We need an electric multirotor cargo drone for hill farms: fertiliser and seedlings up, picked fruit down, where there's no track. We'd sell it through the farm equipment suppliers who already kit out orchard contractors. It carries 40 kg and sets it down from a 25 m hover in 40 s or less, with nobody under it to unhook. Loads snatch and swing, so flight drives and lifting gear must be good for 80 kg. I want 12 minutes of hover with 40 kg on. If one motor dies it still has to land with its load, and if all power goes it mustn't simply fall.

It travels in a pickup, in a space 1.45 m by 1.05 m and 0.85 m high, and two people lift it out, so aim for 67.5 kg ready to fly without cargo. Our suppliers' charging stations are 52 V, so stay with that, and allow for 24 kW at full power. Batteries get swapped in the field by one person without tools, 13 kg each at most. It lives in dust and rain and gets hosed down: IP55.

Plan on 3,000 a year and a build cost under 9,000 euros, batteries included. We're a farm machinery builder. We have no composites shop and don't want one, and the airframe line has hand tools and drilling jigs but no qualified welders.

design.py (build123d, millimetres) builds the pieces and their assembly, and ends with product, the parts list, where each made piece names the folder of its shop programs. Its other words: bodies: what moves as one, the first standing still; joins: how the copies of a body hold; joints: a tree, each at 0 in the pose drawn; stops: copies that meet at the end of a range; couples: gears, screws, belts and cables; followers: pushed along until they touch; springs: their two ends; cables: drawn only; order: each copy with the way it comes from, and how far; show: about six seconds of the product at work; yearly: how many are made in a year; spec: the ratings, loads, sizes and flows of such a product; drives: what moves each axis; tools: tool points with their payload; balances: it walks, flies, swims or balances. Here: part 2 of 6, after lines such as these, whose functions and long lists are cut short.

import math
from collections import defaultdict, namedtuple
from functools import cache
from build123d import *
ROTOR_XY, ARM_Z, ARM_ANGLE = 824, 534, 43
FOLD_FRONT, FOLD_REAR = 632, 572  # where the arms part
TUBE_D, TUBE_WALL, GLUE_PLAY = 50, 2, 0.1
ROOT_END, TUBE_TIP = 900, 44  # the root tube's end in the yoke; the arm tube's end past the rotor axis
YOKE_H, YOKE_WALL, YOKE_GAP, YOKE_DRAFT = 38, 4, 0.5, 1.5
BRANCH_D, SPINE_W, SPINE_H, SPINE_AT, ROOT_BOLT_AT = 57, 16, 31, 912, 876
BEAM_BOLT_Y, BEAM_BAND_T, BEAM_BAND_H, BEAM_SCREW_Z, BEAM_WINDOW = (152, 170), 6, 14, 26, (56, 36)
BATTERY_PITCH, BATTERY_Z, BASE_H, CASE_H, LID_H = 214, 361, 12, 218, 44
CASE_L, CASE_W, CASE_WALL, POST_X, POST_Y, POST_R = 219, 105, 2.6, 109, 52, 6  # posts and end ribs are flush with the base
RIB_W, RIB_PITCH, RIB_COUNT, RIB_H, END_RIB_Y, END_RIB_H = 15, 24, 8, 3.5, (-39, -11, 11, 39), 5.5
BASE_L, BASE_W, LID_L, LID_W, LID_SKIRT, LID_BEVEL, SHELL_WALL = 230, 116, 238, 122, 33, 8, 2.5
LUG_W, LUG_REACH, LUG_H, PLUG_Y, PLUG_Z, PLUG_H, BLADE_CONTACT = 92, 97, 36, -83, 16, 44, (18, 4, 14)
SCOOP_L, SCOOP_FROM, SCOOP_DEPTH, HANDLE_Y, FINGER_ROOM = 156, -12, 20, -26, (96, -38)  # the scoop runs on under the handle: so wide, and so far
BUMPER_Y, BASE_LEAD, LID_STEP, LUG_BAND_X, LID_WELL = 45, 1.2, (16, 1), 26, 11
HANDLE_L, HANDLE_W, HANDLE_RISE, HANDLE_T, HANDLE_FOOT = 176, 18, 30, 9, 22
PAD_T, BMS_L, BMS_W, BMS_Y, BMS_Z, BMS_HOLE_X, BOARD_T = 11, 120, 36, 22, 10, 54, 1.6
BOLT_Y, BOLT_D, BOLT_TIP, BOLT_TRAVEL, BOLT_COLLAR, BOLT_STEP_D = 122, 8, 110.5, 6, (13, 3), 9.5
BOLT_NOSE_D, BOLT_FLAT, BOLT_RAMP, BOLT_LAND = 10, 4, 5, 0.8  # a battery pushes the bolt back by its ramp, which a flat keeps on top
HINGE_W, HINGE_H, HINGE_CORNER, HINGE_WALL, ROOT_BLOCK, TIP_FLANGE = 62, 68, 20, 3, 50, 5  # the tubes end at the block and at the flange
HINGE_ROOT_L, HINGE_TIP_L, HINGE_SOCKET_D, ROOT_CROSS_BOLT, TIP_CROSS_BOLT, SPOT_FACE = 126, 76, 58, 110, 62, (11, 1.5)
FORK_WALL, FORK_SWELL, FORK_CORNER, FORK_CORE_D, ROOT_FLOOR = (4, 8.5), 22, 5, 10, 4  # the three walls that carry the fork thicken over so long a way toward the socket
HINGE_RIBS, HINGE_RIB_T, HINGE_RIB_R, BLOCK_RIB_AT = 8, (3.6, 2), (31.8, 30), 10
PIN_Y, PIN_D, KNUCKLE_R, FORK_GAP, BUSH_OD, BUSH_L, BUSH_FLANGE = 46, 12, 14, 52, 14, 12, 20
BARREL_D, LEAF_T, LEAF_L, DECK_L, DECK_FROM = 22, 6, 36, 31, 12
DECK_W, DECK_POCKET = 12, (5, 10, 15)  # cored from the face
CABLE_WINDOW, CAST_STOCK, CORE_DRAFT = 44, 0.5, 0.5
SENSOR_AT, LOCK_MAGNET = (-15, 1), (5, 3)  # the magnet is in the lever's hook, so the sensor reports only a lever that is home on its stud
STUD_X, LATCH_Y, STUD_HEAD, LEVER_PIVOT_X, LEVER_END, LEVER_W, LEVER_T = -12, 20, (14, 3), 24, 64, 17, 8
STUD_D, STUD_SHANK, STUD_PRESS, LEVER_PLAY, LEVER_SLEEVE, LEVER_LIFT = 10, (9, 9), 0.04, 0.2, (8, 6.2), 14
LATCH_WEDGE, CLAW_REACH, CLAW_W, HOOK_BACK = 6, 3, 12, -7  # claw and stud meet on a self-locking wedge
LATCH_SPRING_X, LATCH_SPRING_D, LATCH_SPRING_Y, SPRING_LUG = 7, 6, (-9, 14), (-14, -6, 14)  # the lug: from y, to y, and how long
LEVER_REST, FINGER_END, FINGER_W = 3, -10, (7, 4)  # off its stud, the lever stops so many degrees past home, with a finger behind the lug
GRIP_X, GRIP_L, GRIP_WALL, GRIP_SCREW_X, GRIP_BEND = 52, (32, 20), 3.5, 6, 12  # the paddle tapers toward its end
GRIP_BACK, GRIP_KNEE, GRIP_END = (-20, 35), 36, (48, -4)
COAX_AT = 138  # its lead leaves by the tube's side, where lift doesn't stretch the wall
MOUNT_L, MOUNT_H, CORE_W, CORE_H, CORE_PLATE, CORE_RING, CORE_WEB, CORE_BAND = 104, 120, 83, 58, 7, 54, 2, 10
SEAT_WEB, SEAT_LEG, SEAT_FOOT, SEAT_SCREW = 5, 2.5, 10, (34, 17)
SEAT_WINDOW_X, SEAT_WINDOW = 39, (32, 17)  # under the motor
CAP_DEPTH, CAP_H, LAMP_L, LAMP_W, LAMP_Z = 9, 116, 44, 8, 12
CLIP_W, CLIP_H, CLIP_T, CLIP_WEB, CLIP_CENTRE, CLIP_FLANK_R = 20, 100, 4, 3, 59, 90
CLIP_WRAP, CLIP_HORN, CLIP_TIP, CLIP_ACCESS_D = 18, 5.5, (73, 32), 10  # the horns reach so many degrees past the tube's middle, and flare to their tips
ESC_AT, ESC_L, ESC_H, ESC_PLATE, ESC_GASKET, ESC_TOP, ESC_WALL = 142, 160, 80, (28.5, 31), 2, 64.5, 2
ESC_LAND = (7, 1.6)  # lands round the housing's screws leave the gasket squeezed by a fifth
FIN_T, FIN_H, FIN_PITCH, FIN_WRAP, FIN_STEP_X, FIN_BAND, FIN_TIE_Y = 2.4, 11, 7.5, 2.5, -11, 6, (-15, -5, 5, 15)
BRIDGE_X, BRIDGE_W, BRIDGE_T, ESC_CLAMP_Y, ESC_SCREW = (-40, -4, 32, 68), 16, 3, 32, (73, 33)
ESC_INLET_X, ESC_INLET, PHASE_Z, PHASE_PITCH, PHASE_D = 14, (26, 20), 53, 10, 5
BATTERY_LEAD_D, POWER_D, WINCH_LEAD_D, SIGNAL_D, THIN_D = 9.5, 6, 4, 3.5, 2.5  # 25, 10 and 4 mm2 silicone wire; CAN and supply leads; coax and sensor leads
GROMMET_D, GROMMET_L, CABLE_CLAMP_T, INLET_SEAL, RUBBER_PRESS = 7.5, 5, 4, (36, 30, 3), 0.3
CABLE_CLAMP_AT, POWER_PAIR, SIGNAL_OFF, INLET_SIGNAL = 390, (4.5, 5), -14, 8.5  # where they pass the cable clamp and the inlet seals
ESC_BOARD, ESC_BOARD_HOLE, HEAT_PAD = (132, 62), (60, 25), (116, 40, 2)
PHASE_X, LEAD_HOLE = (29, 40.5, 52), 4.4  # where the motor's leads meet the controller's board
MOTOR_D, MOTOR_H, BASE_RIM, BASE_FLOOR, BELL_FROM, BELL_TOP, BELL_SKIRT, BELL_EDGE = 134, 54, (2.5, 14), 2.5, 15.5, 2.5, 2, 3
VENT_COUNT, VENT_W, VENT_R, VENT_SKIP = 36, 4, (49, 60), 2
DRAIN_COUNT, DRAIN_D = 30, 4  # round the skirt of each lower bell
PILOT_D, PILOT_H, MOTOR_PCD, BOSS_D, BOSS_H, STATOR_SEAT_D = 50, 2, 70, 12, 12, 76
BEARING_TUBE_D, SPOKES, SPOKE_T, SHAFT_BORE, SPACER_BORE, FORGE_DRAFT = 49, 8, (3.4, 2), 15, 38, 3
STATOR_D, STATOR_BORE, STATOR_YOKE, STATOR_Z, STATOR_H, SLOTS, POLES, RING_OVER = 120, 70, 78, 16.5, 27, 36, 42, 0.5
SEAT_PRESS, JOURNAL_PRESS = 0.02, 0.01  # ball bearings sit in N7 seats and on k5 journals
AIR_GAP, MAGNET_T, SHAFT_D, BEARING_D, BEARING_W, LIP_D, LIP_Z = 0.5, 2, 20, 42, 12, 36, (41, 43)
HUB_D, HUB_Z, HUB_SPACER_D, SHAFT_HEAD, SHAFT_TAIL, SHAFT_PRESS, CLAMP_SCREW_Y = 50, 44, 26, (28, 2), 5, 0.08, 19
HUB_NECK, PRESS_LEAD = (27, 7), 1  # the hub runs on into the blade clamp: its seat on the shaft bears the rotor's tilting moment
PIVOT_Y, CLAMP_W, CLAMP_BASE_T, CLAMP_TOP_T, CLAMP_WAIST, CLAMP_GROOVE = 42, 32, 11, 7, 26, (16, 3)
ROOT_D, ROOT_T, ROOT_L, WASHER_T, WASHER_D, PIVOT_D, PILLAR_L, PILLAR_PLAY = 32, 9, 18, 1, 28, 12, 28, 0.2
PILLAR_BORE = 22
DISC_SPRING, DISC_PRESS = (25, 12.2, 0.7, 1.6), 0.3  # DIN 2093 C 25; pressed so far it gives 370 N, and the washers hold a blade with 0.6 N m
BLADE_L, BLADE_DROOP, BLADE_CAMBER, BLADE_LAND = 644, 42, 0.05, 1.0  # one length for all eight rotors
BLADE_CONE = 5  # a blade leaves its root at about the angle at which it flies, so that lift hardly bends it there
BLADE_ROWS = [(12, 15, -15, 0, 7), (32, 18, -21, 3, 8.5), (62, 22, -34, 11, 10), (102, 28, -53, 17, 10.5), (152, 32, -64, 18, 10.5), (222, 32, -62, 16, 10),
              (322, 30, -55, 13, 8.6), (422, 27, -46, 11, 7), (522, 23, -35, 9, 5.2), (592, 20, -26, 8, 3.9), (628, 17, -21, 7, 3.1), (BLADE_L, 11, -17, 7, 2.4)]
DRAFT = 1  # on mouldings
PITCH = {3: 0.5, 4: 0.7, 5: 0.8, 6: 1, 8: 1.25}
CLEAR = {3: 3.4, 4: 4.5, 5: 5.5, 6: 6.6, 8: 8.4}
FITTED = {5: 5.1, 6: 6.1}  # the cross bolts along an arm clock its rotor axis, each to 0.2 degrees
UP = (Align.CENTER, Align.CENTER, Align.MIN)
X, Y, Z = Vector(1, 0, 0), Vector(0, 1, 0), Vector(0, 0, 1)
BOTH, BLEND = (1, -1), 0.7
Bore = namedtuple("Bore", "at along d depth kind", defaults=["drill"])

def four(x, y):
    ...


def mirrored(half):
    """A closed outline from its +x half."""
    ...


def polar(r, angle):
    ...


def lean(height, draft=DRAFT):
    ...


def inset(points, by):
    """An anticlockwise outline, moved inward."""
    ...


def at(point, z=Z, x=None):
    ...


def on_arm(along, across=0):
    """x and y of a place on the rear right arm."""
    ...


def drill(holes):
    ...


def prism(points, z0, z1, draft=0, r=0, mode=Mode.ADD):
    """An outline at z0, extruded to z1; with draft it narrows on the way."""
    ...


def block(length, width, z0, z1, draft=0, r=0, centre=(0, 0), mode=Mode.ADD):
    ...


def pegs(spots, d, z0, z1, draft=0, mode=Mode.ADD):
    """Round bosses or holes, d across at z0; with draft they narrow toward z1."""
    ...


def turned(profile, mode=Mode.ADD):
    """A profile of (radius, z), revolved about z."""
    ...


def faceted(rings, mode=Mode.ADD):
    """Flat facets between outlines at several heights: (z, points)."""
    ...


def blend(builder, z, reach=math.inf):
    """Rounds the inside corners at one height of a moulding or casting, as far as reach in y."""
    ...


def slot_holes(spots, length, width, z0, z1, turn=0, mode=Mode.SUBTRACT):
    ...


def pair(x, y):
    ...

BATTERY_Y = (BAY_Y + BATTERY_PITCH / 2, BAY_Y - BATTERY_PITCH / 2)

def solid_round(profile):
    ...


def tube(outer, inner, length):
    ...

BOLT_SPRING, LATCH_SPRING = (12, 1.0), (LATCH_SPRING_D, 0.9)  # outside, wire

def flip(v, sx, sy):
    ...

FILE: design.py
# ---------------------------------------------------------------- arms
def root_tube_holes(fold):
    """x runs outward from the tube's end in the yoke."""
    through = [Bore((x, 0, TUBE_D / 2), -Z, d, TUBE_D) for x, d in ((ROOT_END - ROOT_BOLT_AT, FITTED[6]), (ROOT_END - fold - ROOT_CROSS_BOLT, FITTED[5]))]
    return [*through, Bore((ROOT_END - fold - COAX_AT, -TUBE_D / 2, 0), Y, GROMMET_D, TUBE_WALL + 1)]


def root_tube_length(fold):
    return ROOT_END - fold - ROOT_BLOCK


def root_tube(fold):
    with BuildPart() as pipe:
        with BuildSketch(Plane.YZ):
            Circle(TUBE_D / 2)
            Circle(TUBE_D / 2 - TUBE_WALL, mode=Mode.SUBTRACT)
        extrude(amount=root_tube_length(fold))
        drill(root_tube_holes(fold))
    return pipe.part


@cache
def make_front_root_tube():
    return root_tube(FOLD_FRONT)


@cache
def make_rear_root_tube():
    return root_tube(FOLD_REAR)


def arm_tube(fold):
    """Roll-wrapped carbon tube; the rotor axis is at x = 0."""
    with BuildPart() as pipe:
        with BuildSketch(Plane.YZ.offset(TIP_FLANGE - fold)):
            Circle(TUBE_D / 2)
            Circle(TUBE_D / 2 - TUBE_WALL, mode=Mode.SUBTRACT)
        extrude(amount=fold - TIP_FLANGE + TUBE_TIP)
        chamfer(pipe.edges().filter_by(GeomType.CIRCLE).group_by(SortBy.RADIUS)[-1], 0.6)
        drill([Bore((x, 0, TUBE_D / 2), -Z, FITTED[5], TUBE_D) for x in (TIP_CROSS_BOLT - fold, CORE_BOLT.at[0])])
        with BuildSketch(Plane.XZ):
            with Locations((ESC_INLET_X - ESC_AT - 5, 0)):
                SlotOverall(ESC_INLET[0] + 10, ESC_INLET[1])  # the wires leave for both controllers
        extrude(amount=TUBE_D, both=True, mode=Mode.SUBTRACT)
    return pipe.part


@cache
def make_front_arm_tube():
    return arm_tube(FOLD_FRONT)


@cache
def make_rear_arm_tube():
    return arm_tube(FOLD_REAR)


# Folded, the two arms of a side lie parallel, the front one inside, and each has the other's tube in its clip.
PIN_TO_PIN = Vector(on_arm(FOLD_REAR, -PIN_Y)) - flip(Vector(on_arm(FOLD_FRONT, -PIN_Y)), 1, -1)
FOLD_SKEW = math.degrees(math.asin((CORE_W / 2 + SEAT_LEG + CLIP_CENTRE) / PIN_TO_PIN.length) - math.atan2(PIN_TO_PIN.X, PIN_TO_PIN.Y))
SWING_FRONT, SWING_REAR = (round(90 + ARM_ANGLE + s * FOLD_SKEW, 3) for s in BOTH)

KNUCKLE_H = FORK_GAP - 2 - 0.2  # less two bush flanges and the end play
HINGE_BORE, DECK_Y, KNUCKLE_FROM = TUBE_D + GLUE_PLAY, HINGE_H / 2, PIN_Y - KNUCKLE_R + 1
LEVER_Z, LEVER_TOP = DECK_Y + LEVER_PLAY + LEVER_T / 2, DECK_Y + LEVER_PLAY + LEVER_T


def hinge_bolt_holes(z):
    r = HINGE_SOCKET_D / 2
    return [*[Bore((0, s * r, z), Y * -s, *SPOT_FACE, "flat") for s in BOTH], Bore((0, -r, z), Y, FITTED[5], 2 * r)]


def hinge_root_holes(side):
    return [*hinge_bolt_holes(ROOT_CROSS_BOLT), Bore((side * PIN_Y, DECK_Y, 0), -Y, PIN_D, HINGE_H, "ream"),
            Bore((side * LATCH_Y, DECK_Y, -STUD_X), -Y, STUD_SHANK[0], STUD_SHANK[1] + 1, "ream"), Bore((side * SENSOR_AT[1], DECK_Y, -SENSOR_AT[0]), -Y, 6, DECK_Y - HINGE_W / 2 + FORK_WALL[0] + 1, "tap")]


def hinge_tip_holes(side):
    return [*hinge_bolt_holes(TIP_CROSS_BOLT), Bore((side * PIN_Y, KNUCKLE_H / 2, 0), -Y, BUSH_OD, KNUCKLE_H, "ream"), Bore((side * LATCH_Y, DECK_Y, LEVER_PIVOT_X), -Y, 6, 9.5, "blind tap"),
            Bore((side * SPRING_LUG[1], LEVER_Z, LATCH_SPRING_X), X * -side, LATCH_SPRING_D + 0.4, SPRING_LUG[1] - LATCH_SPRING_Y[0], "blind")]


def hinge_leaf(plan, y0, y1):
    """A plate of fork or knuckle, drafted both ways from z = 0."""
    thin = lean(ROOT_BLOCK)
    with BuildPart(mode=Mode.PRIVATE) as leaf:
        with BuildSketch(Plane.YZ):
            Polygon((y0, 0), (y0 + thin, -ROOT_BLOCK), (y1 - thin, -ROOT_BLOCK), (y1, 0), (y1 - thin, ROOT_BLOCK), (y0 + thin, ROOT_BLOCK), align=None)
        extrude(amount=2 * PIN_Y)
        extrude(Plane.XZ * plan, HINGE_H, both=True, mode=Mode.INTERSECT)
    add(leaf.part)


@cache
def leaf_plan(x, length, heel=False):
    """The eye round the pin and its web back to (x, length). The knuckle's heel lies on the root's side when a front arm is folded."""
    back = Vector(x - PIN_Y, length)
    tangent = polar(KNUCKLE_R, math.degrees(math.atan2(back.Y, back.X) - math.acos(KNUCKLE_R / back.length)))
    with BuildSketch() as plan:
        Polygon((DECK_FROM, 0), (PIN_Y, 0), (PIN_Y + tangent[0], tangent[1]), (x, length), (DECK_FROM + lean(length, 3), length), align=None)
        with Locations((PIN_Y, 0)):
            Circle(KNUCKLE_R)
            if heel:
                reach, angle = PIN_Y - HINGE_W / 2, 180 - SWING_FRONT + DRAFT
                point = reach / math.cos(math.radians(angle))
                Polygon((0, 0), polar(KNUCKLE_R - 0.5, -angle - 30), polar(reach, -angle), (point, 0), polar(KNUCKLE_R - 0.5, 50), align=None)
    return plan.sketch


def ridge(x0, x1, y0, y1, length):
    block(x1 - x0, y1 - y0, 0, length, DRAFT, centre=((x0 + x1) / 2, (y0 + y1) / 2))


def hinge_socket(start, end, deck=False):
    """The ribbed outside of a tube's socket; the lever's deck takes the place of the second rib."""
    pegs([(0, 0)], HINGE_SOCKET_D, start, end, CORE_DRAFT + 0.1)
    with BuildPart(mode=Mode.PRIVATE) as rib:
        faceted([(z, [(TUBE_D / 2, -t / 2), (r, -t / 2), (r, t / 2), (TUBE_D / 2, t / 2)]) for z, r, t in zip((start, end - 3), HINGE_RIB_R, HINGE_RIB_T)])
    with Locations(*[Rot(0, 0, (k + 0.5) * 360 / HINGE_RIBS) for k in range(HINGE_RIBS) if not (deck and k == 1)]):
        add(rib.part)


def socket_core(start, end):
    """What the die leaves of the socket's bore, with its lead-in."""
    r = (HINGE_BORE - CAST_STOCK) / 2
    turned(solid_round([(r - lean(end - start, CORE_DRAFT + 0.1), start), (r, end - 1), (r + 1, end)]), Mode.SUBTRACT)


def root_room_section(z, wall):
    back, reach = HINGE_WALL + lean(z) - HINGE_W / 2, HINGE_W / 2 - wall
    with BuildSketch(Plane.XY.offset(z), mode=Mode.PRIVATE) as section:
        Polygon((back, -reach), (reach, -reach), (reach, reach), (back, reach), align=None)
        for end, r in ((0, HINGE_CORNER - HINGE_WALL), (-1, FORK_CORNER)):
            fillet(section.vertices().group_by(Axis.X)[end], r)
    return section.sketch.face()


@cache
def root_room():
    """The block is hollow from its face, but for a rail that takes the catch stud."""
    (thin, thick), floor = FORK_WALL, ROOT_BLOCK - ROOT_FLOOR
    knee, corner = floor - FORK_SWELL, (HINGE_W - FORK_CORE_D) / 2 - thin - 0.2
    with BuildPart() as room:
        loft([root_room_section(0, thin), root_room_section(knee, thin + lean(knee)), root_room_section(floor, thick)], ruled=True)
        pegs([(corner, s * corner) for s in BOTH], FORK_CORE_D, 0, floor, DRAFT)  # cores out the corners behind the fork
        block(HINGE_W / 2, HINGE_W / 2, floor, 0, DRAFT, 3, (DECK_FROM + HINGE_W / 4, DECK_Y - STUD_SHANK[1] - 0.5 + HINGE_W / 4), Mode.SUBTRACT)
        pegs([(0, 0)], CABLE_WINDOW, floor, ROOT_BLOCK, 3)
    return room.part


@cache
def hinge_root(side, machined=True):
    top = DECK_Y + CAST_STOCK
    with BuildPart() as half:
        block(HINGE_W, HINGE_W, 0, ROOT_BLOCK, DRAFT, HINGE_CORNER)
        for s in BOTH:
            hinge_leaf(leaf_plan(HINGE_W / 2 - 8, ROOT_BLOCK - 2), *sorted((s * (FORK_GAP / 2 - CAST_STOCK), s * top)))
            ridge(DECK_FROM, HINGE_W / 2 - 1, *sorted((s * DECK_FROM, s * (FORK_GAP / 2 + 2))), ROOT_BLOCK - 1)  # ties the fork to the side wall
            ridge(-BLOCK_RIB_AT - 2, -BLOCK_RIB_AT + 2, *sorted((s * TUBE_D / 2, s * top)), ROOT_BLOCK - 2)
            ridge(-top, -TUBE_D / 2, s * BLOCK_RIB_AT - 2, s * BLOCK_RIB_AT + 2, ROOT_BLOCK - 2)
            ridge(SENSOR_AT[1] - 5.5, DECK_FROM + 2, *sorted((s * TUBE_D / 2, s * top)), 7 - SENSOR_AT[0])  # the fork runs on to the middle; on top this takes the sensor
        hinge_socket(ROOT_BLOCK, HINGE_ROOT_L)
        add(root_room(), mode=Mode.SUBTRACT)
        socket_core(ROOT_BLOCK, HINGE_ROOT_L)
        if machined:
            pegs([(0, 0)], HINGE_BORE, ROOT_BLOCK, HINGE_ROOT_L, mode=Mode.SUBTRACT)
            block(4 * PIN_Y, HINGE_H, -PIN_Y, 2 * HINGE_ROOT_L, mode=Mode.INTERSECT)
            block(PIN_Y, FORK_GAP, -PIN_Y, ROOT_BLOCK, centre=(KNUCKLE_FROM + PIN_Y / 2, 0), mode=Mode.SUBTRACT)
            drill(hinge_root_holes(1))
        if side < 0:
            mirror(about=Plane.YZ, mode=Mode.REPLACE)
    return half.part


@cache
def tip_room():
    with BuildPart() as room:
        turned(solid_round([(CABLE_WINDOW / 2 + 2, 0), (CABLE_WINDOW / 2 + 0.5, 2), (CABLE_WINDOW / 2, TIP_FLANGE)]))  # the leads bend over this rim
        block(*DECK_POCKET[:2], 0, DECK_POCKET[2], 2, 2, (LATCH_Y, FORK_GAP / 2))
    return room.part


@cache
def knuckle_core():
    """The holes for the bushes and for the lever's screw are cored."""
    with BuildPart() as pins:
        for x, y, z, d in ((PIN_Y, -KNUCKLE_H / 2 - CAST_STOCK, 0, BUSH_OD - 1.8), (LATCH_Y, DECK_Y - 11, LEVER_PIVOT_X, 4.2)):
            with Locations(at((x, y, z), Y, X)):
                Cone(d / 2, d / 2 + lean(2 * HINGE_H, CORE_DRAFT + 0.1), 2 * HINGE_H, align=UP)
    return pins.part


@cache
def hinge_tip(side, machined=True):
    top, reach = DECK_Y + CAST_STOCK, KNUCKLE_H / 2 + CAST_STOCK
    with BuildPart() as half:
        block(HINGE_W, HINGE_W, 0, TIP_FLANGE, DRAFT, HINGE_CORNER)
        for y in (-reach, -LEAF_T / 2, reach - LEAF_T):
            hinge_leaf(leaf_plan(DECK_FROM + 3 if abs(y) > LEAF_T else TUBE_D / 2, LEAF_L, heel=True), y, y + LEAF_T)
        ridge(TUBE_D / 2, PIN_Y, 2 - reach, reach - 2, TIP_FLANGE)
        with Locations(at((PIN_Y, 0, 0), Y, X)):
            Cylinder(BARREL_D / 2, KNUCKLE_H - LEAF_T)
        ridge(LATCH_Y - DECK_W / 2, LATCH_Y + DECK_W / 2, HINGE_CORNER, top, DECK_L)  # the lever's deck
        ridge(*SPRING_LUG[:2], TUBE_D / 2 - 2, LEVER_TOP + 1.5, SPRING_LUG[2])
        hinge_socket(TIP_FLANGE, HINGE_TIP_L, deck=True)
        add(tip_room(), mode=Mode.SUBTRACT)
        socket_core(TIP_FLANGE, HINGE_TIP_L)
        add(knuckle_core(), mode=Mode.SUBTRACT)
        if machined:
            pegs([(0, 0)], HINGE_BORE, TIP_FLANGE, HINGE_TIP_L, mode=Mode.SUBTRACT)
            block(PIN_Y, 2, -1, DECK_L + 1, centre=(PIN_Y / 2, DECK_Y + 1), mode=Mode.SUBTRACT)
            for s in BOTH:
                block(PIN_Y, 2, -PIN_Y, LEAF_L, centre=(KNUCKLE_FROM + PIN_Y / 2, s * (KNUCKLE_H / 2 + 1)), mode=Mode.SUBTRACT)
            drill(hinge_tip_holes(1))
        if side < 0:
            mirror(about=Plane.YZ, mode=Mode.REPLACE)
    return half.part


def make_hinge_root():
    return hinge_root(1)


def make_mirrored_hinge_root():
    return hinge_root(-1)


def make_hinge_tip():
    return hinge_tip(1)


def make_mirrored_hinge_tip():
    return hinge_tip(-1)


PIN_R, PIN_GROOVE, PIN_HEAD = (PIN_D - 0.03) / 2, (11.5, 1.1), (17, 3.6)  # f7 in the bushes; groove for a DIN 471 12 x 1 circlip
PIN_CLIP_Z = -HINGE_H - 0.1
PIN_PROFILE = [(PIN_R - 0.6, PIN_CLIP_Z - 4), (PIN_R, PIN_CLIP_Z - 3), (PIN_R, PIN_CLIP_Z - PIN_GROOVE[1]), (PIN_GROOVE[0] / 2, PIN_CLIP_Z - PIN_GROOVE[1]),
               (PIN_GROOVE[0] / 2, PIN_CLIP_Z), (PIN_R, PIN_CLIP_Z), (PIN_R, 0), (PIN_HEAD[0] / 2, 0), (PIN_HEAD[0] / 2, PIN_HEAD[1] - 1), (PIN_HEAD[0] / 2 - 1, PIN_HEAD[1])]


@cache
def make_hinge_pin():
    with BuildPart() as pin:
        turned(solid_round(PIN_PROFILE))
    return pin.part


STUD_R, STUD_H = (STUD_SHANK[0] + STUD_PRESS) / 2, LEVER_T + 1
STUD_PROFILE = [(STUD_R - 0.5, -STUD_SHANK[1]), (STUD_R, 1 - STUD_SHANK[1]), (STUD_R, 0), (STUD_D / 2, 0), (STUD_D / 2, STUD_H), (STUD_HEAD[0] / 2, STUD_H),
                (STUD_HEAD[0] / 2, STUD_H + STUD_HEAD[1] / 2), (STUD_HEAD[0] / 2 - 2, STUD_H + STUD_HEAD[1])]


@cache
def make_catch_stud():
    with BuildPart() as stud:
        turned(solid_round(STUD_PROFILE))
    return stud.part


LEVER_HOLES = [Bore((LEVER_PIVOT_X, LATCH_Y, LEVER_T / 2), -Z, LEVER_SLEEVE[0] + 0.03, LEVER_T, "ream"), Bore((*SENSOR_AT, LEVER_T / 2), -Z, LOCK_MAGNET[0] + GLUE_PLAY, LEVER_T),
               *[Bore((GRIP_X + s * GRIP_SCREW_X, LATCH_Y, LEVER_T / 2), -Z, 3, LEVER_T, "tap") for s in BOTH]]
LEVER_POCKET = Bore((LATCH_SPRING_X, LATCH_Y - LEVER_W / 2, 0), Y, LATCH_SPRING_D + 0.4, LATCH_SPRING_Y[1] - LATCH_Y + LEVER_W / 2, "blind")


def lever_stop(x, angle, ends):
    """The edge of the lever, between two values of y, that lies on the lug's face at x when the lever is turned by angle."""
    heel, along = Vector(LEVER_PIVOT_X, LATCH_Y) + Vector(x - LEVER_PIVOT_X, 0).rotate(Axis.Z, -angle), Y.rotate(Axis.Z, -angle)
    return [heel + along * ((y - heel.Y) / along.Y) for y in ends]


@cache
def lever_plan():
    """The claw's outside is a ramp, by which the stud pushes it aside as the arm comes home; opened, the hook's shoulder meets the spring's lug."""
    stud, near, far = Vector(STUD_X, LATCH_Y), LATCH_Y - LEVER_W / 2, LATCH_Y + LEVER_W / 2
    floor, tip = (stud + Vector(-STUD_D / 2, y).rotate(Axis.Z, LATCH_WEDGE) for y in (-STUD_D / 2 - 1, CLAW_REACH + 1))
    shoulder, rest = lever_stop(0, LEVER_LIFT, (HOOK_BACK, near)), lever_stop(SPRING_LUG[2], -LEVER_REST, (near, FINGER_END))
    finger = [*rest, rest[1] + X * FINGER_W[1], rest[0] + X * FINGER_W[0]]
    throat = [Vector(STUD_X + STUD_D / 2 + 1, floor.Y), floor]
    inside = [shoulder[1], finger[0], finger[-1], *throat]
    corners = [*shoulder, *finger, (LEVER_END, near), (LEVER_END, far), (4, far), *throat, tip, tip - X * 3, (tip.X - CLAW_W, near - 3), (tip.X - CLAW_W / 2, HOOK_BACK)]
    with BuildSketch() as plan:
        Polygon(*corners, align=None)
        fillet([v for v in plan.vertices() if any((Vector(v) - p).length < 0.01 for p in inside)], 3.5)
        fillet([v for v in plan.vertices() if any((Vector(v) - Vector(p)).length < 0.01 for p in corners)], 1)
    return plan.sketch


@cache
def make_latch_lever():
    """Turned over, it serves the mirrored hinge."""
    with BuildPart() as lever:
        extrude(lever_plan(), LEVER_T / 2, both=True)
        drill([*LEVER_HOLES, LEVER_POCKET])
    return lever.part


def grip_arch(wall):
    """Section of the room under the grip, or with wall of its outside."""
    (end_y, end_z), (back_y, back_z) = GRIP_END, GRIP_BACK
    corners = [(2 * end_y - GRIP_KNEE, 2 * end_z - LEVER_TOP), (GRIP_KNEE, LEVER_TOP), (back_y + GRIP_BEND, LEVER_TOP), (back_y - GRIP_BEND, 2 * back_z - LEVER_TOP), (back_y - GRIP_BEND - 2, 2 * end_z - LEVER_TOP)]
    with BuildSketch(Plane.YZ, mode=Mode.PRIVATE) as section:
        Polygon(*inset(corners, -wall), align=None)
        fillet(section.vertices().group_by(Axis.Y)[-1], GRIP_BEND + wall)
    return section.sketch


@cache
def make_latch_grip():
    """It lies over the lever's tail, and its paddle hangs down the outboard side; x runs along the arm."""
    with BuildPart() as grip:
        extrude(grip_arch(GRIP_WALL), GRIP_L[0], both=True)
        extrude(grip_arch(0), GRIP_L[0], both=True, mode=Mode.SUBTRACT)
        with BuildSketch(Plane.XZ) as face:
            Polygon(*mirrored([(GRIP_L[1] / 2, GRIP_END[1]), (GRIP_L[0] / 2, GRIP_BACK[1]), (GRIP_L[0] / 2 - 0.5, LEVER_TOP + GRIP_WALL + 1)]), align=None)
            fillet(face.vertices().group_by(Axis.Y)[0], 6)
        extrude(amount=HINGE_W, both=True, mode=Mode.INTERSECT)
        block(2 * GRIP_L[0], HINGE_W, -HINGE_H, GRIP_BACK[1], centre=(0, -HINGE_W / 2), mode=Mode.SUBTRACT)
        block(2 * GRIP_L[0], HINGE_W, LEVER_TOP + GRIP_WALL, 0, 3, centre=(0, GRIP_BACK[0] - GRIP_WALL / 2 - HINGE_W / 2), mode=Mode.SUBTRACT)
        pegs(pair(GRIP_SCREW_X, LATCH_Y), CLEAR[3], LEVER_TOP, LEVER_TOP + GRIP_WALL, mode=Mode.SUBTRACT)
    return grip.part


@cache
def make_latch_spring():
    return tube(LATCH_SPRING[0], LATCH_SPRING[0] - 2 * LATCH_SPRING[1], LATCH_SPRING_Y[1] - LATCH_SPRING_Y[0])


CORE_BOLT = Bore((0, 0, CORE_H / 2), -Z, FITTED[5], CORE_H)
CAP_SCREW_Y = (CORE_W - CORE_PLATE) / 2 - 3
CORE_HOLES = [CORE_BOLT, *[Bore((x, s * CORE_W / 2, z), Y * -s, 5, CORE_PLATE, "tap") for x, z in four(*SEAT_SCREW) for s in BOTH],
              *[Bore((MOUNT_L / 2, s * CAP_SCREW_Y, 0), -X, 4, 10, "blind tap") for s in BOTH]]


@cache
def core_section():
    """A ring with a hollow wing on each side, thick only where screws go in."""
    with BuildSketch() as section:
        Circle(CORE_RING / 2)
        Rectangle(12, CORE_H)  # flats for the cross bolt
        with Locations(*[(0, s * SEAT_SCREW[1]) for s in BOTH]):
            with Locations(*pair((CORE_W - CORE_PLATE) / 2, 0)):
                Rectangle(CORE_PLATE, CORE_BAND)
        with Locations(*[(0, s * (SEAT_SCREW[1] + (CORE_BAND - CORE_WEB) / 2)) for s in BOTH]):
            Rectangle(CORE_W, CORE_WEB)
        with Locations(*pair((CORE_W - CORE_WEB) / 2, 0)):
            Rectangle(CORE_WEB, 2 * SEAT_SCREW[1])
        with Locations(*pair(CAP_SCREW_Y + 1, 0)):
            Rectangle(CORE_BAND, 8)
        fillet(section.vertices(), 0.6)
        Circle(HINGE_BORE / 2 + 0.05, mode=Mode.SUBTRACT)
    return section.sketch


@cache
def make_mount_core():
    with BuildPart() as core:
        extrude(Plane.YZ * core_section(), MOUNT_L / 2, both=True)
        drill(CORE_HOLES)
    return core.part


SEAT_Y, SEAT_TOP = CORE_W / 2 + SEAT_LEG, MOUNT_H / 2

MOTOR_SCREWS = [polar(MOTOR_PCD / 2, a) for a in (45, 135, 225, 315)]
SEAT_HOLES = [*[Bore((x, y, SEAT_TOP), -Z, CLEAR[6], SEAT_WEB) for x, y in MOTOR_SCREWS],
              *[Bore((x, s * SEAT_Y, z), Y * -s, CLEAR[5], SEAT_LEG) for x, z in pair(*SEAT_SCREW) for s in BOTH]]


@cache
def seat_section():
    with BuildSketch() as section:
        Polygon(*mirrored([(SEAT_Y, SEAT_FOOT), (SEAT_Y, SEAT_TOP)]), *mirrored([(CORE_W / 2, SEAT_FOOT), (CORE_W / 2, SEAT_TOP - SEAT_WEB)])[::-1], align=None)
        fillet(section.vertices().filter_by_position(Axis.Y, SEAT_TOP - SEAT_WEB, SEAT_TOP), 4)
        fillet(section.vertices().group_by(Axis.Y)[0], 1)
    return section.sketch


@cache
def make_motor_seat():
    with BuildPart() as seat:
        extrude(Plane.YZ * seat_section(), MOUNT_L / 2, both=True)
        pegs([(0, 0)], PILOT_D, SEAT_TOP, SEAT_TOP - PILOT_H, mode=Mode.SUBTRACT)  # its floor holds the motor's bearings in
        pegs([(0, 0)], LIP_D, SEAT_TOP, SEAT_TOP - SEAT_WEB, mode=Mode.SUBTRACT)
        slot_holes(pair(SEAT_WINDOW_X, 0), *SEAT_WINDOW, SEAT_TOP - SEAT_WEB, SEAT_TOP, 90)
        drill(SEAT_HOLES)
    return seat.part


@cache
def make_tip_cap():
    """z runs outward from the mount's end, y up."""
    spots, roof = pair(CAP_SCREW_Y, 0), CAP_DEPTH - SHELL_WALL
    with BuildPart() as cap:
        block(2 * SEAT_Y, CAP_H, 0, CAP_DEPTH, 12, 8)
        fillet(cap.faces().sort_by(Axis.Z)[-1].edges(), 2)
        block(2 * SEAT_Y - 2 * SHELL_WALL, CAP_H - 2 * SHELL_WALL, 0, roof, 12, 8 - SHELL_WALL, mode=Mode.SUBTRACT)
        pegs(spots, 12.5, roof + 1, 0, DRAFT)
        pegs(spots, 8, CAP_DEPTH, SHELL_WALL, DRAFT, Mode.SUBTRACT)
        pegs(spots, CLEAR[4], 0, SHELL_WALL, mode=Mode.SUBTRACT)
        slot_holes([(0, LAMP_Z)], LAMP_L + 0.4, LAMP_W + 0.4, roof, CAP_DEPTH)
        blend(cap, roof)
    return cap.part


def clip_profile(band):
    """The cradle's outline, or with band the sunk field inside its rim."""
    r, flank_y = TUBE_D / 2, TUBE_D / 2 + CLIP_HORN + CLIP_FLANK_R
    with BuildSketch(mode=Mode.PRIVATE) as profile:
        with Locations((band, 0)):
            Rectangle(CLIP_CENTRE - band, CLIP_H - 2 * band, align=(Align.MIN, Align.CENTER))
        with Locations(*[(CLIP_CENTRE, s * flank_y) for s in BOTH]):
            Circle(CLIP_FLANK_R + band, mode=Mode.SUBTRACT)
        if not band:
            (x, y), (lip_y, lip_x) = CLIP_TIP, polar(r, CLIP_WRAP)
            horn = [(CLIP_CENTRE, r - 3), (CLIP_CENTRE + lip_x, lip_y), (x + 2, y - 2), (x, y + 2), (CLIP_CENTRE, r + CLIP_HORN)]
            for s in BOTH:
                Polygon(*[(a, s * b) for a, b in horn][::s], align=None)
        with Locations((CLIP_CENTRE, 0)):
            Circle(r + band, mode=Mode.SUBTRACT)
        fillet([v for v in profile.vertices() if v.X > (CLIP_T + 10 if band else CLIP_CENTRE + 1)], 1.2)
    return profile.sketch


@cache
def clip_screw_ways():
    """The screws go in through the cradle."""
    with BuildPart() as ways:
        with Locations(*[at((0, s * SEAT_SCREW[1], 0), X, Z) for s in BOTH]):
            Cylinder(CLEAR[5] / 2, CLIP_T, align=UP)
            with Locations((0, 0, CLIP_T)):
                Cone(CLIP_ACCESS_D / 2, CLIP_ACCESS_D / 2 + lean(2 * CLIP_CENTRE, 0.6), 2 * CLIP_CENTRE, align=UP)
    return ways.part


@cache
def make_arm_clip():
    """A webbed cradle that snaps over the other arm's tube when both are folded. x runs outward from the seat's side, y up."""
    with BuildPart() as clip:
        extrude(clip_profile(0), CLIP_W / 2, taper=0.6)
        extrude(Pos(0, 0, CLIP_W / 2) * clip_profile(CLIP_T), (CLIP_WEB - CLIP_W) / 2, taper=DRAFT, mode=Mode.SUBTRACT)
        mirror(about=Plane.XY)
        add(clip_screw_ways(), mode=Mode.SUBTRACT)
    return clip.part


# ---------------------------------------------------------------- speed controllers
ESC_RIM, ESC_FLOOR = ESC_PLATE[1] + ESC_LAND[1], ESC_TOP - ESC_WALL
ESC_CLAMP_X, ESC_POLES = (BRIDGE_X[0], BRIDGE_X[2]), [(0, s * POWER_PAIR[1]) for s in BOTH]
BOARD_FACE, SEAL_TOP = ESC_FLOOR - HEAT_PAD[2] - BOARD_T, ESC_PLATE[1] + INLET_SEAL[2]
ESC_CLAMPS, ESC_WELL_Z = [(x, s * ESC_CLAMP_Y) for x in ESC_CLAMP_X for s in BOTH], 13  # cored from the plate down to this height
ESC_SADDLE_HOLES = [*[Bore((x, y, YOKE_GAP), Z, CLEAR[4] if y > 0 else 4, ESC_WELL_Z, "drill" if y > 0 else "tap") for x, y in ESC_CLAMPS],
                    *[Bore((x, y, ESC_RIM), -Z, 4, 9 + ESC_LAND[1], "tap") for x, y in four(*ESC_SCREW)]]
ESC_HOUSING_HOLES = [*[Bore((x, y, ESC_FLOOR - HEAT_PAD[2]), Z, 3, 7.5, "blind tap") for x, y in four(*ESC_BOARD_HOLE)],
                     *[Bore((ESC_L / 2, k * PHASE_PITCH, PHASE_Z), -X, GROMMET_D, ESC_WALL + 2) for k in (-1, 0, 1)]]


@cache
def make_esc_saddle(machined=True):
    """Two of these clamp the arm tube, and each is the lid of one controller."""
    under, top = ESC_PLATE
    with BuildPart() as saddle:
        block(ESC_L, ESC_H, under, top, 1.5, 7)
        for x in BRIDGE_X:
            block(4.5, ESC_H - 2, under, YOKE_GAP, 1.5, centre=(x, 0))
            for s in BOTH:
                block(BRIDGE_W - 2 * (x == BRIDGE_X[-1]), BRIDGE_T + 1, under, YOKE_GAP, 1.5, centre=(x, s * (ESC_H - BRIDGE_T - 1) / 2))
                if x in ESC_CLAMP_X:
                    block(10.5, 12, under, YOKE_GAP, 1.5, 2, (x, s * (ESC_CLAMP_Y + 0.5)))  # lugs for the clamping screws
        pegs(four(*ESC_SCREW), 9, under, top - 9, 3)
        pegs(four(*ESC_SCREW), ESC_LAND[0], top, ESC_RIM, 3)
        with Locations(at((0, 0, 0), X)):
            Cylinder(TUBE_D / 2, ESC_L, mode=Mode.SUBTRACT)
        pegs(ESC_CLAMPS, 5.5, top, ESC_WELL_Z, 1.5, Mode.SUBTRACT)
        block(*ESC_INLET, top, under, 3, 8, (ESC_INLET_X, 0), Mode.SUBTRACT)
        blend(saddle, under, ESC_H / 2 - 2)
        if machined:
            drill(ESC_SADDLE_HOLES)
    return saddle.part


def fin_places():
    count = int((ESC_SCREW[0] - 8) / FIN_PITCH)
    return [k * FIN_PITCH for k in range(-count, count + 1) if abs(k * FIN_PITCH - FIN_STEP_X) > FIN_BAND]


@cache
def make_esc_housing(machined=True):
    with BuildPart() as housing:
        block(ESC_L, ESC_H - 2, ESC_RIM, ESC_TOP, 1.5, 7)
        for x in fin_places():  # the fins run round over the top and bottom; those toward the root are lower
            block(FIN_T + 1.6, ESC_H + 2 * FIN_WRAP - 2, ESC_RIM, ESC_TOP + FIN_H - 3 * (x < FIN_STEP_X), 1.3, centre=(x, 0))
        block(FIN_BAND, ESC_H + 2 * FIN_WRAP - 1, ESC_RIM, ESC_TOP + FIN_H + 0.5, 1.3, centre=(FIN_STEP_X, 0))  # a band parts the two fields
        for y in FIN_TIE_Y:  # lengthwise ribs cross the lower fins
            block(FIN_STEP_X + ESC_SCREW[0], FIN_T, ESC_TOP - 1, ESC_TOP + FIN_H - 3.5, 2, centre=((FIN_STEP_X - ESC_SCREW[0]) / 2, y))
        block(FIN_BAND, 2 * ESC_SCREW[1] - 16, ESC_TOP - 1, ESC_TOP + FIN_H - 2, 2, 2, (-ESC_SCREW[0], 0))  # end bar
        pegs(four(*ESC_BOARD_HOLE), 8, ESC_TOP - 1, ESC_TOP + 7, 3)
        (x, y), (lug_x, lug_y) = (ESC_L / 2 - ESC_WALL, ESC_H / 2 - 1 - ESC_WALL), (v - 5.5 for v in ESC_SCREW)
        prism(mirrored([(lug_x, -y), (lug_x, -lug_y), (x, -lug_y), (x, lug_y), (lug_x, lug_y), (lug_x, y)]), ESC_RIM, ESC_FLOOR, 1.5, 2.5, Mode.SUBTRACT)
        pegs(four(*ESC_SCREW), CLEAR[4], ESC_RIM, ESC_TOP, -1.2, Mode.SUBTRACT)
        pegs(four(*ESC_BOARD_HOLE), 7, ESC_FLOOR + 1, ESC_FLOOR - HEAT_PAD[2], 5)
        blend(housing, ESC_FLOOR)
        blend(housing, ESC_TOP)
        if machined:
            drill(ESC_HOUSING_HOLES)
    return housing.part


@cache
def make_esc_gasket():
    with BuildPart() as gasket:
        with BuildSketch() as flat:
            RectangleRounded(ESC_L, ESC_H - 1, 7)
            Rectangle(ESC_L - 7, ESC_H - 8, mode=Mode.SUBTRACT)
            with Locations(*four(*ESC_SCREW)):
                Circle(5.5)
                Circle(ESC_LAND[0] / 2 + 0.1, mode=Mode.SUBTRACT)
        extrude(amount=ESC_GASKET)
    return gasket.part


def lead_holes(power, signal):
    """Holes in rubber, a little under the size of their leads."""
    for spots, d in ((power, POWER_D), (signal, SIGNAL_D)):
        with Locations(*spots):
            Circle((d - RUBBER_PRESS) / 2, mode=Mode.SUBTRACT)


@cache
def make_cable_clamp():
    """Rubber plug in an arm tube: it holds the far end of the leads' coil, so that folding doesn't pull at the controllers."""
    with BuildPart() as clamp:
        with BuildSketch():
            Circle(TUBE_D / 2 - TUBE_WALL + RUBBER_PRESS)
            lead_holes(four(*POWER_PAIR), [(SIGNAL_OFF, 0)])
        extrude(amount=CABLE_CLAMP_T)
    return clamp.part


@cache
def make_inlet_seal():
    """Shuts a controller's inlet round its four leads."""
    with BuildPart() as seal:
        with BuildSketch():
            RectangleRounded(*INLET_SEAL[:2], 10)
            lead_holes(ESC_POLES, pair(INLET_SIGNAL, 0))
        extrude(amount=INLET_SEAL[2])
    return seal.part


def bare_board(size, holes, leads=(), lead_d=0):
    with BuildPart() as board:
        block(*size, 0, BOARD_T)
        pegs(holes, 3.2, 0, BOARD_T, mode=Mode.SUBTRACT)
        if leads:
            pegs(leads, lead_d, 0, BOARD_T, mode=Mode.SUBTRACT)
    return board.part


@cache
def make_esc_board():
    return bare_board(ESC_BOARD, four(*ESC_BOARD_HOLE), [*around((ESC_INLET_X, 0), ESC_POLES), *[(x, 0) for x in PHASE_X]], LEAD_HOLE)


# ---------------------------------------------------------------- motors and rotors
MOTOR_R, RING_R = MOTOR_D / 2, MOTOR_D / 2 - BELL_SKIRT
BASE_R, SEAT_R = MOTOR_R - 0.5, (BEARING_D - SEAT_PRESS) / 2
BASE_OUTSIDE = [(PILOT_D / 2 - 0.5, -PILOT_H), (PILOT_D / 2 - 0.03, 0.5 - PILOT_H), (PILOT_D / 2 - 0.03, 0), (BASE_R + 1, 0)]
BASE_SEAT = [(STATOR_BORE / 2 - 0.5, LIP_Z[1]), (STATOR_BORE / 2 - 0.03, LIP_Z[1] - 0.5), (STATOR_BORE / 2 - 0.03, STATOR_Z), (STATOR_SEAT_D / 2 + 1, STATOR_Z)]
BASE_BORE = [(LIP_D / 2, LIP_Z[1]), (LIP_D / 2, LIP_Z[0]), (SEAT_R, LIP_Z[0]), (SEAT_R, 0.5 - PILOT_H), (BEARING_D / 2 + 0.5, -PILOT_H)]
VENT_ANGLES = [-90 + 360 / VENT_COUNT * k for k in range(VENT_SKIP, VENT_COUNT - VENT_SKIP + 1)]
MOTOR_BASE_HOLES = [*[Bore((x, y, 0), Z, 6, BOSS_H, "tap") for x, y in MOTOR_SCREWS], *[Bore((k * PHASE_PITCH, -PHASE_Z, 0), Z, GROMMET_D, BASE_FLOOR) for k in (-1, 0, 1)]]


@cache
def base_core():
    """What the die leaves of the bearings' seat and its lip."""
    r, lip = SEAT_R - 0.3, LIP_Z[0] - CAST_STOCK
    with BuildPart() as core:
        turned(solid_round([(r, -PILOT_H - CAST_STOCK), (r - lean(lip, 0.7), lip), (LIP_D / 2 - 0.3, lip), (LIP_D / 2 - 0.5, LIP_Z[1])]))
    return core.part


@cache
def make_motor_base(machined=True):
    """A vented dish with the bearings' tube; the stator sits on the tips of its spokes."""
    (rim_t, rim_h), seat, inner = BASE_RIM, STATOR_BORE / 2 + 0.3, BEARING_D / 2 + 1
    with BuildPart() as spoke:
        faceted([(z, [(inner, -t / 2), (r, -t / 2), (r, t / 2), (inner, t / 2)]) for z, r, t in zip((0, LIP_Z[1]), (seat + lean(LIP_Z[1]), seat), SPOKE_T)])
        block(6, SPOKE_T[0] + 1, 0, STATOR_Z + CAST_STOCK, 1.5, centre=(STATOR_SEAT_D / 2 - 3, 0))  # the stator's shoulder
    with BuildPart() as vent:
        with BuildSketch(Plane.XY.offset(BASE_FLOOR)):
            SlotCenterToCenter(VENT_R[1] - VENT_R[0], VENT_W + 0.4)
        extrude(amount=-BASE_FLOOR - CAST_STOCK, taper=4)
    with BuildPart() as base:
        turned(solid_round([(PILOT_D / 2 + 0.3, -PILOT_H - CAST_STOCK), (PILOT_D / 2 + CAST_STOCK, -CAST_STOCK), (BASE_R, -CAST_STOCK), (BASE_R - lean(rim_h), rim_h), (BASE_R - rim_t + lean(rim_h, 2), rim_h),
                            (BASE_R - rim_t, BASE_FLOOR + 1), (BASE_R - rim_t - 1, BASE_FLOOR), (BEARING_TUBE_D / 2 + 1, BASE_FLOOR), (BEARING_TUBE_D / 2, BASE_FLOOR + 1), (BEARING_TUBE_D / 2 - lean(LIP_Z[1]), LIP_Z[1])]))
        with PolarLocations(0, SPOKES, 180 / SPOKES):
            add(spoke.part)
        pegs(MOTOR_SCREWS, BOSS_D, 0, BOSS_H, 3)
        with BuildSketch():
            with PolarLocations((inner + MOTOR_PCD / 2) / 2, len(MOTOR_SCREWS), 45):
                Rectangle(MOTOR_PCD / 2 - inner, SPOKE_T[0])  # ribs tie the screws' bosses to the tube
        extrude(amount=BOSS_H - 1, taper=2)
        with Locations(*[Location(polar(sum(VENT_R) / 2, a), a) for a in VENT_ANGLES]):
            add(vent.part, mode=Mode.SUBTRACT)
        pegs(MOTOR_SCREWS, 4.4, BOSS_H, 0, 2, Mode.SUBTRACT)  # cored, then tapped
        add(base_core(), mode=Mode.SUBTRACT)
        if machined:
            turned([(0, -PILOT_H), *BASE_OUTSIDE, (BASE_R + 1, -2 * PILOT_H), (0, -2 * PILOT_H)], Mode.SUBTRACT)
            turned([*BASE_SEAT, (BASE_SEAT[-1][0], LIP_Z[1])], Mode.SUBTRACT)
            turned(solid_round(BASE_BORE), Mode.SUBTRACT)
            drill(MOTOR_BASE_HOLES)
    return base.part


BELL_ROOF, RING_TOP, HUB_TOP = MOTOR_H - BELL_TOP, STATOR_Z + STATOR_H + RING_OVER, MOTOR_H + HUB_NECK[1]
BELL_OUTSIDE = [(MOTOR_R, BELL_FROM), (MOTOR_R, MOTOR_H - BELL_EDGE), (MOTOR_R - BELL_EDGE, MOTOR_H), (HUB_NECK[0] / 2, MOTOR_H),
                (HUB_NECK[0] / 2, HUB_TOP), (SHAFT_D / 2 + 0.5, HUB_TOP), (SHAFT_D / 2, HUB_TOP - 0.5)]
BELL_INSIDE = [(SHAFT_D / 2, HUB_Z), (HUB_D / 2, HUB_Z), (HUB_D / 2 + 1, BELL_ROOF), (RING_R - 3, BELL_ROOF),
               (RING_R - 2, RING_TOP), (RING_R, RING_TOP), (RING_R, BELL_FROM + 0.5), (RING_R + 0.5, BELL_FROM)]
BELL_HOLES = [Bore((0, s * CLAMP_SCREW_Y, MOTOR_H), -Z, 6, MOTOR_H - HUB_Z, "tap") for s in BOTH]
BELL_DRAINS = [Bore((*polar(MOTOR_R, a), BELL_ROOF - DRAIN_D / 2 - 0.1), -Vector(polar(1, a)), DRAIN_D, BELL_SKIRT + 3) for a in range(6, 360, 360 // DRAIN_COUNT)]


def motor_bell(drains):
    with BuildPart() as bell:
        turned([*BELL_OUTSIDE, *BELL_INSIDE])
        drill([*BELL_HOLES, *drains])
    return bell.part


@cache
def make_motor_bell():
    return motor_bell([])


@cache
def make_lower_bell():
    """It hangs open side up: rain and cooling air leave at its floor."""
    return motor_bell(BELL_DRAINS)


SHAFT_GROOVE = (19, 1.3)  # for a DIN 471 20 x 1.2 circlip
SHAFT_R, SHAFT_END = (SHAFT_D + JOURNAL_PRESS) / 2, -PILOT_H - SHAFT_TAIL
SHAFT_PROFILE = [(SHAFT_R - 0.8, SHAFT_END), (SHAFT_R, SHAFT_END + 0.8), (SHAFT_R, -PILOT_H - SHAFT_GROOVE[1]), (SHAFT_GROOVE[0] / 2, -PILOT_H - SHAFT_GROOVE[1]), (SHAFT_GROOVE[0] / 2, -PILOT_H),
                 (SHAFT_R, -PILOT_H), (SHAFT_R, HUB_Z - PRESS_LEAD), ((SHAFT_D + SHAFT_PRESS) / 2, HUB_Z), ((SHAFT_D + SHAFT_PRESS) / 2, HUB_TOP), (SHAFT_HEAD[0] / 2, HUB_TOP),
                 (SHAFT_HEAD[0] / 2, HUB_TOP + SHAFT_HEAD[1] - 0.5), (SHAFT_HEAD[0] / 2 - 0.5, HUB_TOP + SHAFT_HEAD[1])]


@cache
def make_motor_shaft():
    with BuildPart() as shaft:
        turned([(SHAFT_BORE / 2, SHAFT_END), *SHAFT_PROFILE, (SHAFT_BORE / 2, HUB_TOP + SHAFT_HEAD[1])])
    return shaft.part


# outside, bore, length
BEARING_SPACER, HUB_SPACER = (BEARING_D - 0.1, SPACER_BORE, LIP_Z[0] + PILOT_H - 2 * BEARING_W), (HUB_SPACER_D, SHAFT_D + 0.1, HUB_Z - LIP_Z[0])


@cache
def make_bearing_spacer():
    return tube(*BEARING_SPACER)


@cache
def make_hub_spacer():
    """Between the bell and the inner ring of the upper bearing."""
    return tube(*HUB_SPACER)


@cache
def make_stator():
    """Laminated stack with its 36 wound teeth."""
    tooth = (STATOR_D - STATOR_YOKE) / 2
    with BuildPart() as stator:
        with BuildSketch():
            Circle(STATOR_YOKE / 2)
            with PolarLocations(STATOR_YOKE / 2 + tooth / 2, SLOTS):
                Rectangle(tooth + 2, 6.4)
            Circle(STATOR_D / 2, mode=Mode.INTERSECT)
            Circle(STATOR_BORE / 2, mode=Mode.SUBTRACT)
        extrude(amount=STATOR_H)
        with Locations((0, 0, STATOR_H / 2)):
            with PolarLocations(STATOR_YOKE / 2 + tooth / 2, SLOTS):
                Box(tooth - 5, 7, STATOR_H + 9)  # coils
    return stator.part


@cache
def make_magnet_ring():
    inner = STATOR_D / 2 + AIR_GAP
    with BuildPart() as ring:
        with BuildSketch():
            Circle(RING_R - 0.03)
            Circle(inner + MAGNET_T, mode=Mode.SUBTRACT)
            with PolarLocations(inner + MAGNET_T / 2 + 0.25, POLES):
                Rectangle(MAGNET_T + 0.5, 7)
        extrude(amount=STATOR_H + 2 * RING_OVER)
    return ring.part


BLADE_STACK = ROOT_T + 2 * WASHER_T
CLAMP_GAP = BLADE_STACK + DISC_SPRING[3] - DISC_PRESS
PIVOTS, PIVOT_SLEEVE = [(0, s * PIVOT_Y) for s in BOTH], (PIVOT_D - 0.05, 8.2, CLAMP_GAP)
PILLAR_W = 2 * (PIVOT_Y - ROOT_D / 2 - PILLAR_PLAY)
CLAMP_HEAD_Z, CLAMP_PILOT = CLAMP_BASE_T + 2, (SHAFT_HEAD[0] + 0.1, HUB_NECK[1] + SHAFT_HEAD[1] + 0.5)
CLAMP_BASE_HOLES = [Bore((0, 0, CLAMP_BASE_T + CLAMP_GAP), -Z, PILLAR_BORE, CLAMP_BASE_T + CLAMP_GAP - SHAFT_HEAD[1], "flat"),
                    *[Bore((x, y, CLAMP_BASE_T), -Z, 8, CLAMP_BASE_T, "tap") for x, y in PIVOTS],
                    *[hole for s in BOTH for hole in (Bore((0, s * CLAMP_SCREW_Y, CLAMP_BASE_T + CLAMP_GAP), -Z, 11, CLAMP_BASE_T + CLAMP_GAP - CLAMP_HEAD_Z, "flat"),
                                                      Bore((0, s * CLAMP_SCREW_Y, CLAMP_HEAD_Z), -Z, CLEAR[6], CLAMP_HEAD_Z))]]


@cache
def make_clamp_base():
    with BuildPart() as base:
        with BuildSketch():
            SlotCenterToCenter(2 * PIVOT_Y, CLAMP_W, rotation=90)
        extrude(amount=CLAMP_BASE_T)
        block(PILLAR_L, PILLAR_W, CLAMP_BASE_T, CLAMP_BASE_T + CLAMP_GAP, r=2)  # the blades' stop
        pegs([(0, 0)], CLAMP_PILOT[0], 0, CLAMP_PILOT[1], mode=Mode.SUBTRACT)  # pilot
        drill(CLAMP_BASE_HOLES)
    return base.part


CLAMP_SEAT_Z = CLAMP_TOP_T - CLAMP_GROOVE[1]
CLAMP_PLATE_HOLES = [Bore((x, y, CLAMP_SEAT_Z), -Z, CLEAR[8], CLAMP_SEAT_Z) for x, y in PIVOTS]


@cache
def make_clamp_plate():
    with BuildPart() as plate:
        with BuildSketch() as plan:
            Rectangle(CLAMP_WAIST, 2 * PIVOT_Y)
            with Locations(*PIVOTS):
                Circle(CLAMP_W / 2)
            fillet([v for v in plan.vertices() if abs(abs(v.X) - CLAMP_WAIST / 2) < 0.01], 12)
        extrude(amount=CLAMP_TOP_T)
        with BuildSketch(Plane.XY.offset(CLAMP_SEAT_Z)):
            SlotCenterToCenter(2 * PIVOT_Y, CLAMP_GROOVE[0], rotation=90)
            SlotOverall(2 * PIVOT_Y - CLAMP_GROOVE[0] - 2, 6, rotation=90, mode=Mode.SUBTRACT)  # a rib stands in the groove
        extrude(amount=CLAMP_GROOVE[1], mode=Mode.SUBTRACT)
        drill(CLAMP_PLATE_HOLES)
    return plate.part


@cache
def make_pivot_sleeve():
    return tube(*PIVOT_SLEEVE)


def blade_camber(row, share):
    """y and z on the middle line of a section; share runs from 0 at the leading edge to 1 at the trailing edge."""
    x, lead, trail, pitch, thick = row
    y, out, span = lead + (trail - lead) * share, x - BLADE_ROWS[0][0], BLADE_L - BLADE_ROWS[0][0]
    rise = lean(out, BLADE_CONE) - (BLADE_DROOP + lean(span, BLADE_CONE)) * (out / span) ** 1.5
    return y, rise + y * math.tan(math.radians(pitch)) + BLADE_CAMBER * (lead - trail) * min(pitch / 10, 1) * 4 * share * (1 - share)


# share of the chord, share of the thickness
AEROFOIL = [(0, 0.12), (0.04, 0.58), (0.13, 0.92), (0.3, 1), (0.5, 0.76), (0.75, 0.35), (1, 0)]


def blade_section(row, hand):
    faces = []
    for side in BOTH:
        spots = [(blade_camber(row, share), BLADE_LAND + (row[4] - BLADE_LAND) * full) for share, full in AEROFOIL]
        faces.append([Vector(row[0], hand * y, z + side * thick / 2) for (y, z), thick in spots])
    upper, lower = (Edge.make_spline(points, parameters=[share for share, _ in AEROFOIL]) for points in faces)
    return Face(Wire([upper, Edge.make_line(faces[0][-1], faces[1][-1]), lower, Edge.make_line(faces[1][0], faces[0][0])]))


def blade(hand):
    """x runs from the pivot to the tip; hand 1 turns anticlockwise. Its plies at 45 degrees and its section of 11% keep the pitch."""
    with BuildPart() as part:
        loft([blade_section(row, hand) for row in BLADE_ROWS])
        with BuildSketch():
            Circle(ROOT_D / 2)
            Rectangle(ROOT_L, ROOT_D, align=(Align.MIN, Align.CENTER))
        extrude(amount=ROOT_T / 2, both=True, taper=2)
        pegs([(0, 0)], PIVOT_D + 0.2, -ROOT_T / 2, ROOT_T / 2, mode=Mode.SUBTRACT)
    return part.part


@cache
def make_blade_ccw():
    return blade(1)


@cache
def make_blade_cw():
    return blade(-1)


# ---------------------------------------------------------------- batteries
POSTS = four(POST_X, POST_Y)
BOLT_HOLE_Z = ARM_Z + BEAM_SCREW_Z - 2 - BATTERY_Z - BASE_H
CASE_END = CASE_L / 2 + END_RIB_H
CASE_HOLES = [*[Bore((x, y, z), Z * way, 4, 12, "blind tap") for x, y in POSTS for z, way in ((0, 1), (CASE_H, -1))],
              *[Bore((s * CASE_END, BOLT_Y - s * y, BOLT_HOLE_Z), X * -s, BOLT_NOSE_D + 0.5, 5.2, "flat") for s, y in zip(BOTH, BATTERY_Y)]]


@cache
def case_section():
    with BuildSketch() as section:
        Rectangle(CASE_L, CASE_W)
        with GridLocations(RIB_PITCH, 0, RIB_COUNT, 1):
            RectangleRounded(RIB_W, CASE_W + 2 * RIB_H, 1.5)
        with Locations(*[(0, y) for y in END_RIB_Y]):
            RectangleRounded(2 * CASE_END, RIB_W, 1.5)
        Rectangle(CASE_END, RIB_W, align=(Align.MAX, Align.CENTER))  # only the other end has a groove for the guide's key
        with Locations(*POSTS):
            Circle(POST_R)
        RectangleRounded(CASE_L - 2 * CASE_WALL, CASE_W - 2 * CASE_WALL, 4, mode=Mode.SUBTRACT)
        with GridLocations(RIB_PITCH, 0, RIB_COUNT, 1):
            RectangleRounded(RIB_W - 2 * CASE_WALL, CASE_W + 2 * (RIB_H - CASE_WALL), 0.5, mode=Mode.SUBTRACT)
        with Locations(*[(s * CASE_END / 2, y) for s, middle in zip(BOTH, BATTERY_Y) for y in END_RIB_Y if abs(BOLT_Y - s * middle - y) > RIB_W / 2]):  # ribs are hollow, but for those that take a bolt
            RectangleRounded(CASE_END - 2 * CASE_WALL, RIB_W - 2 * CASE_WALL, 0.5, mode=Mode.SUBTRACT)
        with Locations(*POSTS):
            Circle((4 - PITCH[4]) / 2, mode=Mode.SUBTRACT)  # screw ports, tapped M4
    return section.sketch


@cache
def make_battery_case():
    with BuildPart() as case:
        extrude(case_section(), CASE_H)
        drill(CASE_HOLES)
    return case.part


@cache
def make_battery_base():
    """A closed deck under the cells, ribbed and open below, with a bumper at each corner."""
    end, x, y = CASE_L / 2, BASE_L / 2, BASE_W / 2
    outline = mirrored([(x - 3, -y), (x, 3 - y), (x, -BUMPER_Y - 2), (end, 3 - BUMPER_Y), (end, BUMPER_Y - 3), (x, BUMPER_Y + 2), (x, y - 3), (x - 3, y)])
    with BuildPart() as base:
        prism(outline, BASE_LEAD, BASE_H, DRAFT, 3)
        prism(outline, BASE_LEAD, 0, r=3)
        chamfer(base.faces().sort_by(Axis.Z)[0].edges(), BASE_LEAD - 0.2)
        block(CASE_L - 2 * SHELL_WALL - 1, BASE_W - 2 * SHELL_WALL - 1, 0, BASE_H - SHELL_WALL, 2, 3, mode=Mode.SUBTRACT)
        for k in range(-2, 3):
            block(1.8, BASE_W - 3, BASE_H - 1, 2, 0.5, centre=(k * 38, 0))
        block(CASE_L - 3, 1.8, BASE_H - 1, 2, 0.5)
        for spot in four(POST_X - 4, POST_Y - 0.5):
            block(8, 6, 0, BASE_H - SHELL_WALL, DRAFT, 0, spot, Mode.SUBTRACT)
        pegs(POSTS, 8, 0, BASE_H - SHELL_WALL, DRAFT, Mode.SUBTRACT)
        pegs(POSTS, CLEAR[4], 0, BASE_H, mode=Mode.SUBTRACT)
        blend(base, BASE_H - SHELL_WALL)
    return base.part


HANDLE_SCREWS = pair((HANDLE_L - HANDLE_FOOT) / 2 + 3, 0)
PLUG_SCREW_X = 34
BMS_HOLES = pair(BMS_HOLE_X, 0)


@cache
def lid_skin(wall=0):
    """The lid's outer body, or with wall the room in it."""
    def rim(by, z):
        with BuildSketch(Plane.XY.offset(z), mode=Mode.PRIVATE) as plan:
            RectangleRounded(LID_L - 2 * by, LID_W - 2 * by, 13 - by * 0.6)
        return plan.sketch.face()

    with BuildPart() as skin:
        z, step = LID_STEP
        band = [] if wall else [rim(0.3, z - step), rim(0.3 + step, z)]
        loft([rim(wall * 1.2, 0), *band, rim(wall + 0.6 + step, LID_SKIRT - 0.4 * wall), rim(LID_BEVEL + 0.6 * wall, LID_H - wall)], ruled=True)
        for x, half, proud in ((0, LUG_W / 2, 0), *[(s * LUG_BAND_X, 3.5, 0.8) for s in BOTH if not wall]):  # the lug, and two bands round it
            lug = lambda by, z: (z, [(x + a, b - LUG_REACH / 2 - 15) for a, b in four(half - by * (0.2 if proud else 1), LUG_REACH / 2 - 15 - by + proud)])
            faceted([lug(wall, 0), lug(wall + 1.5, LUG_H - 6 - 0.4 * (wall - proud)), lug(8 + 0.4 * wall, LUG_H + 2 - wall + proud)])
        scoop = lambda z, x, y: (z - wall, [(x + wall, LID_W), (-x - wall, LID_W), (-x - wall, y - wall), (x + wall, y - wall)])
        faceted([scoop(LID_H - SCOOP_DEPTH, SCOOP_L / 2 - 14, SCOOP_FROM + 30), scoop(LID_H + 3, SCOOP_L / 2 + 2, SCOOP_FROM - 4)], Mode.SUBTRACT)  # room for the hand
        faceted([scoop(LID_H - SCOOP_DEPTH, FINGER_ROOM[0] / 2, FINGER_ROOM[1]), scoop(LID_H + 3, FINGER_ROOM[0] / 2 + 8, FINGER_ROOM[1] - 8)], Mode.SUBTRACT)
    return skin.part
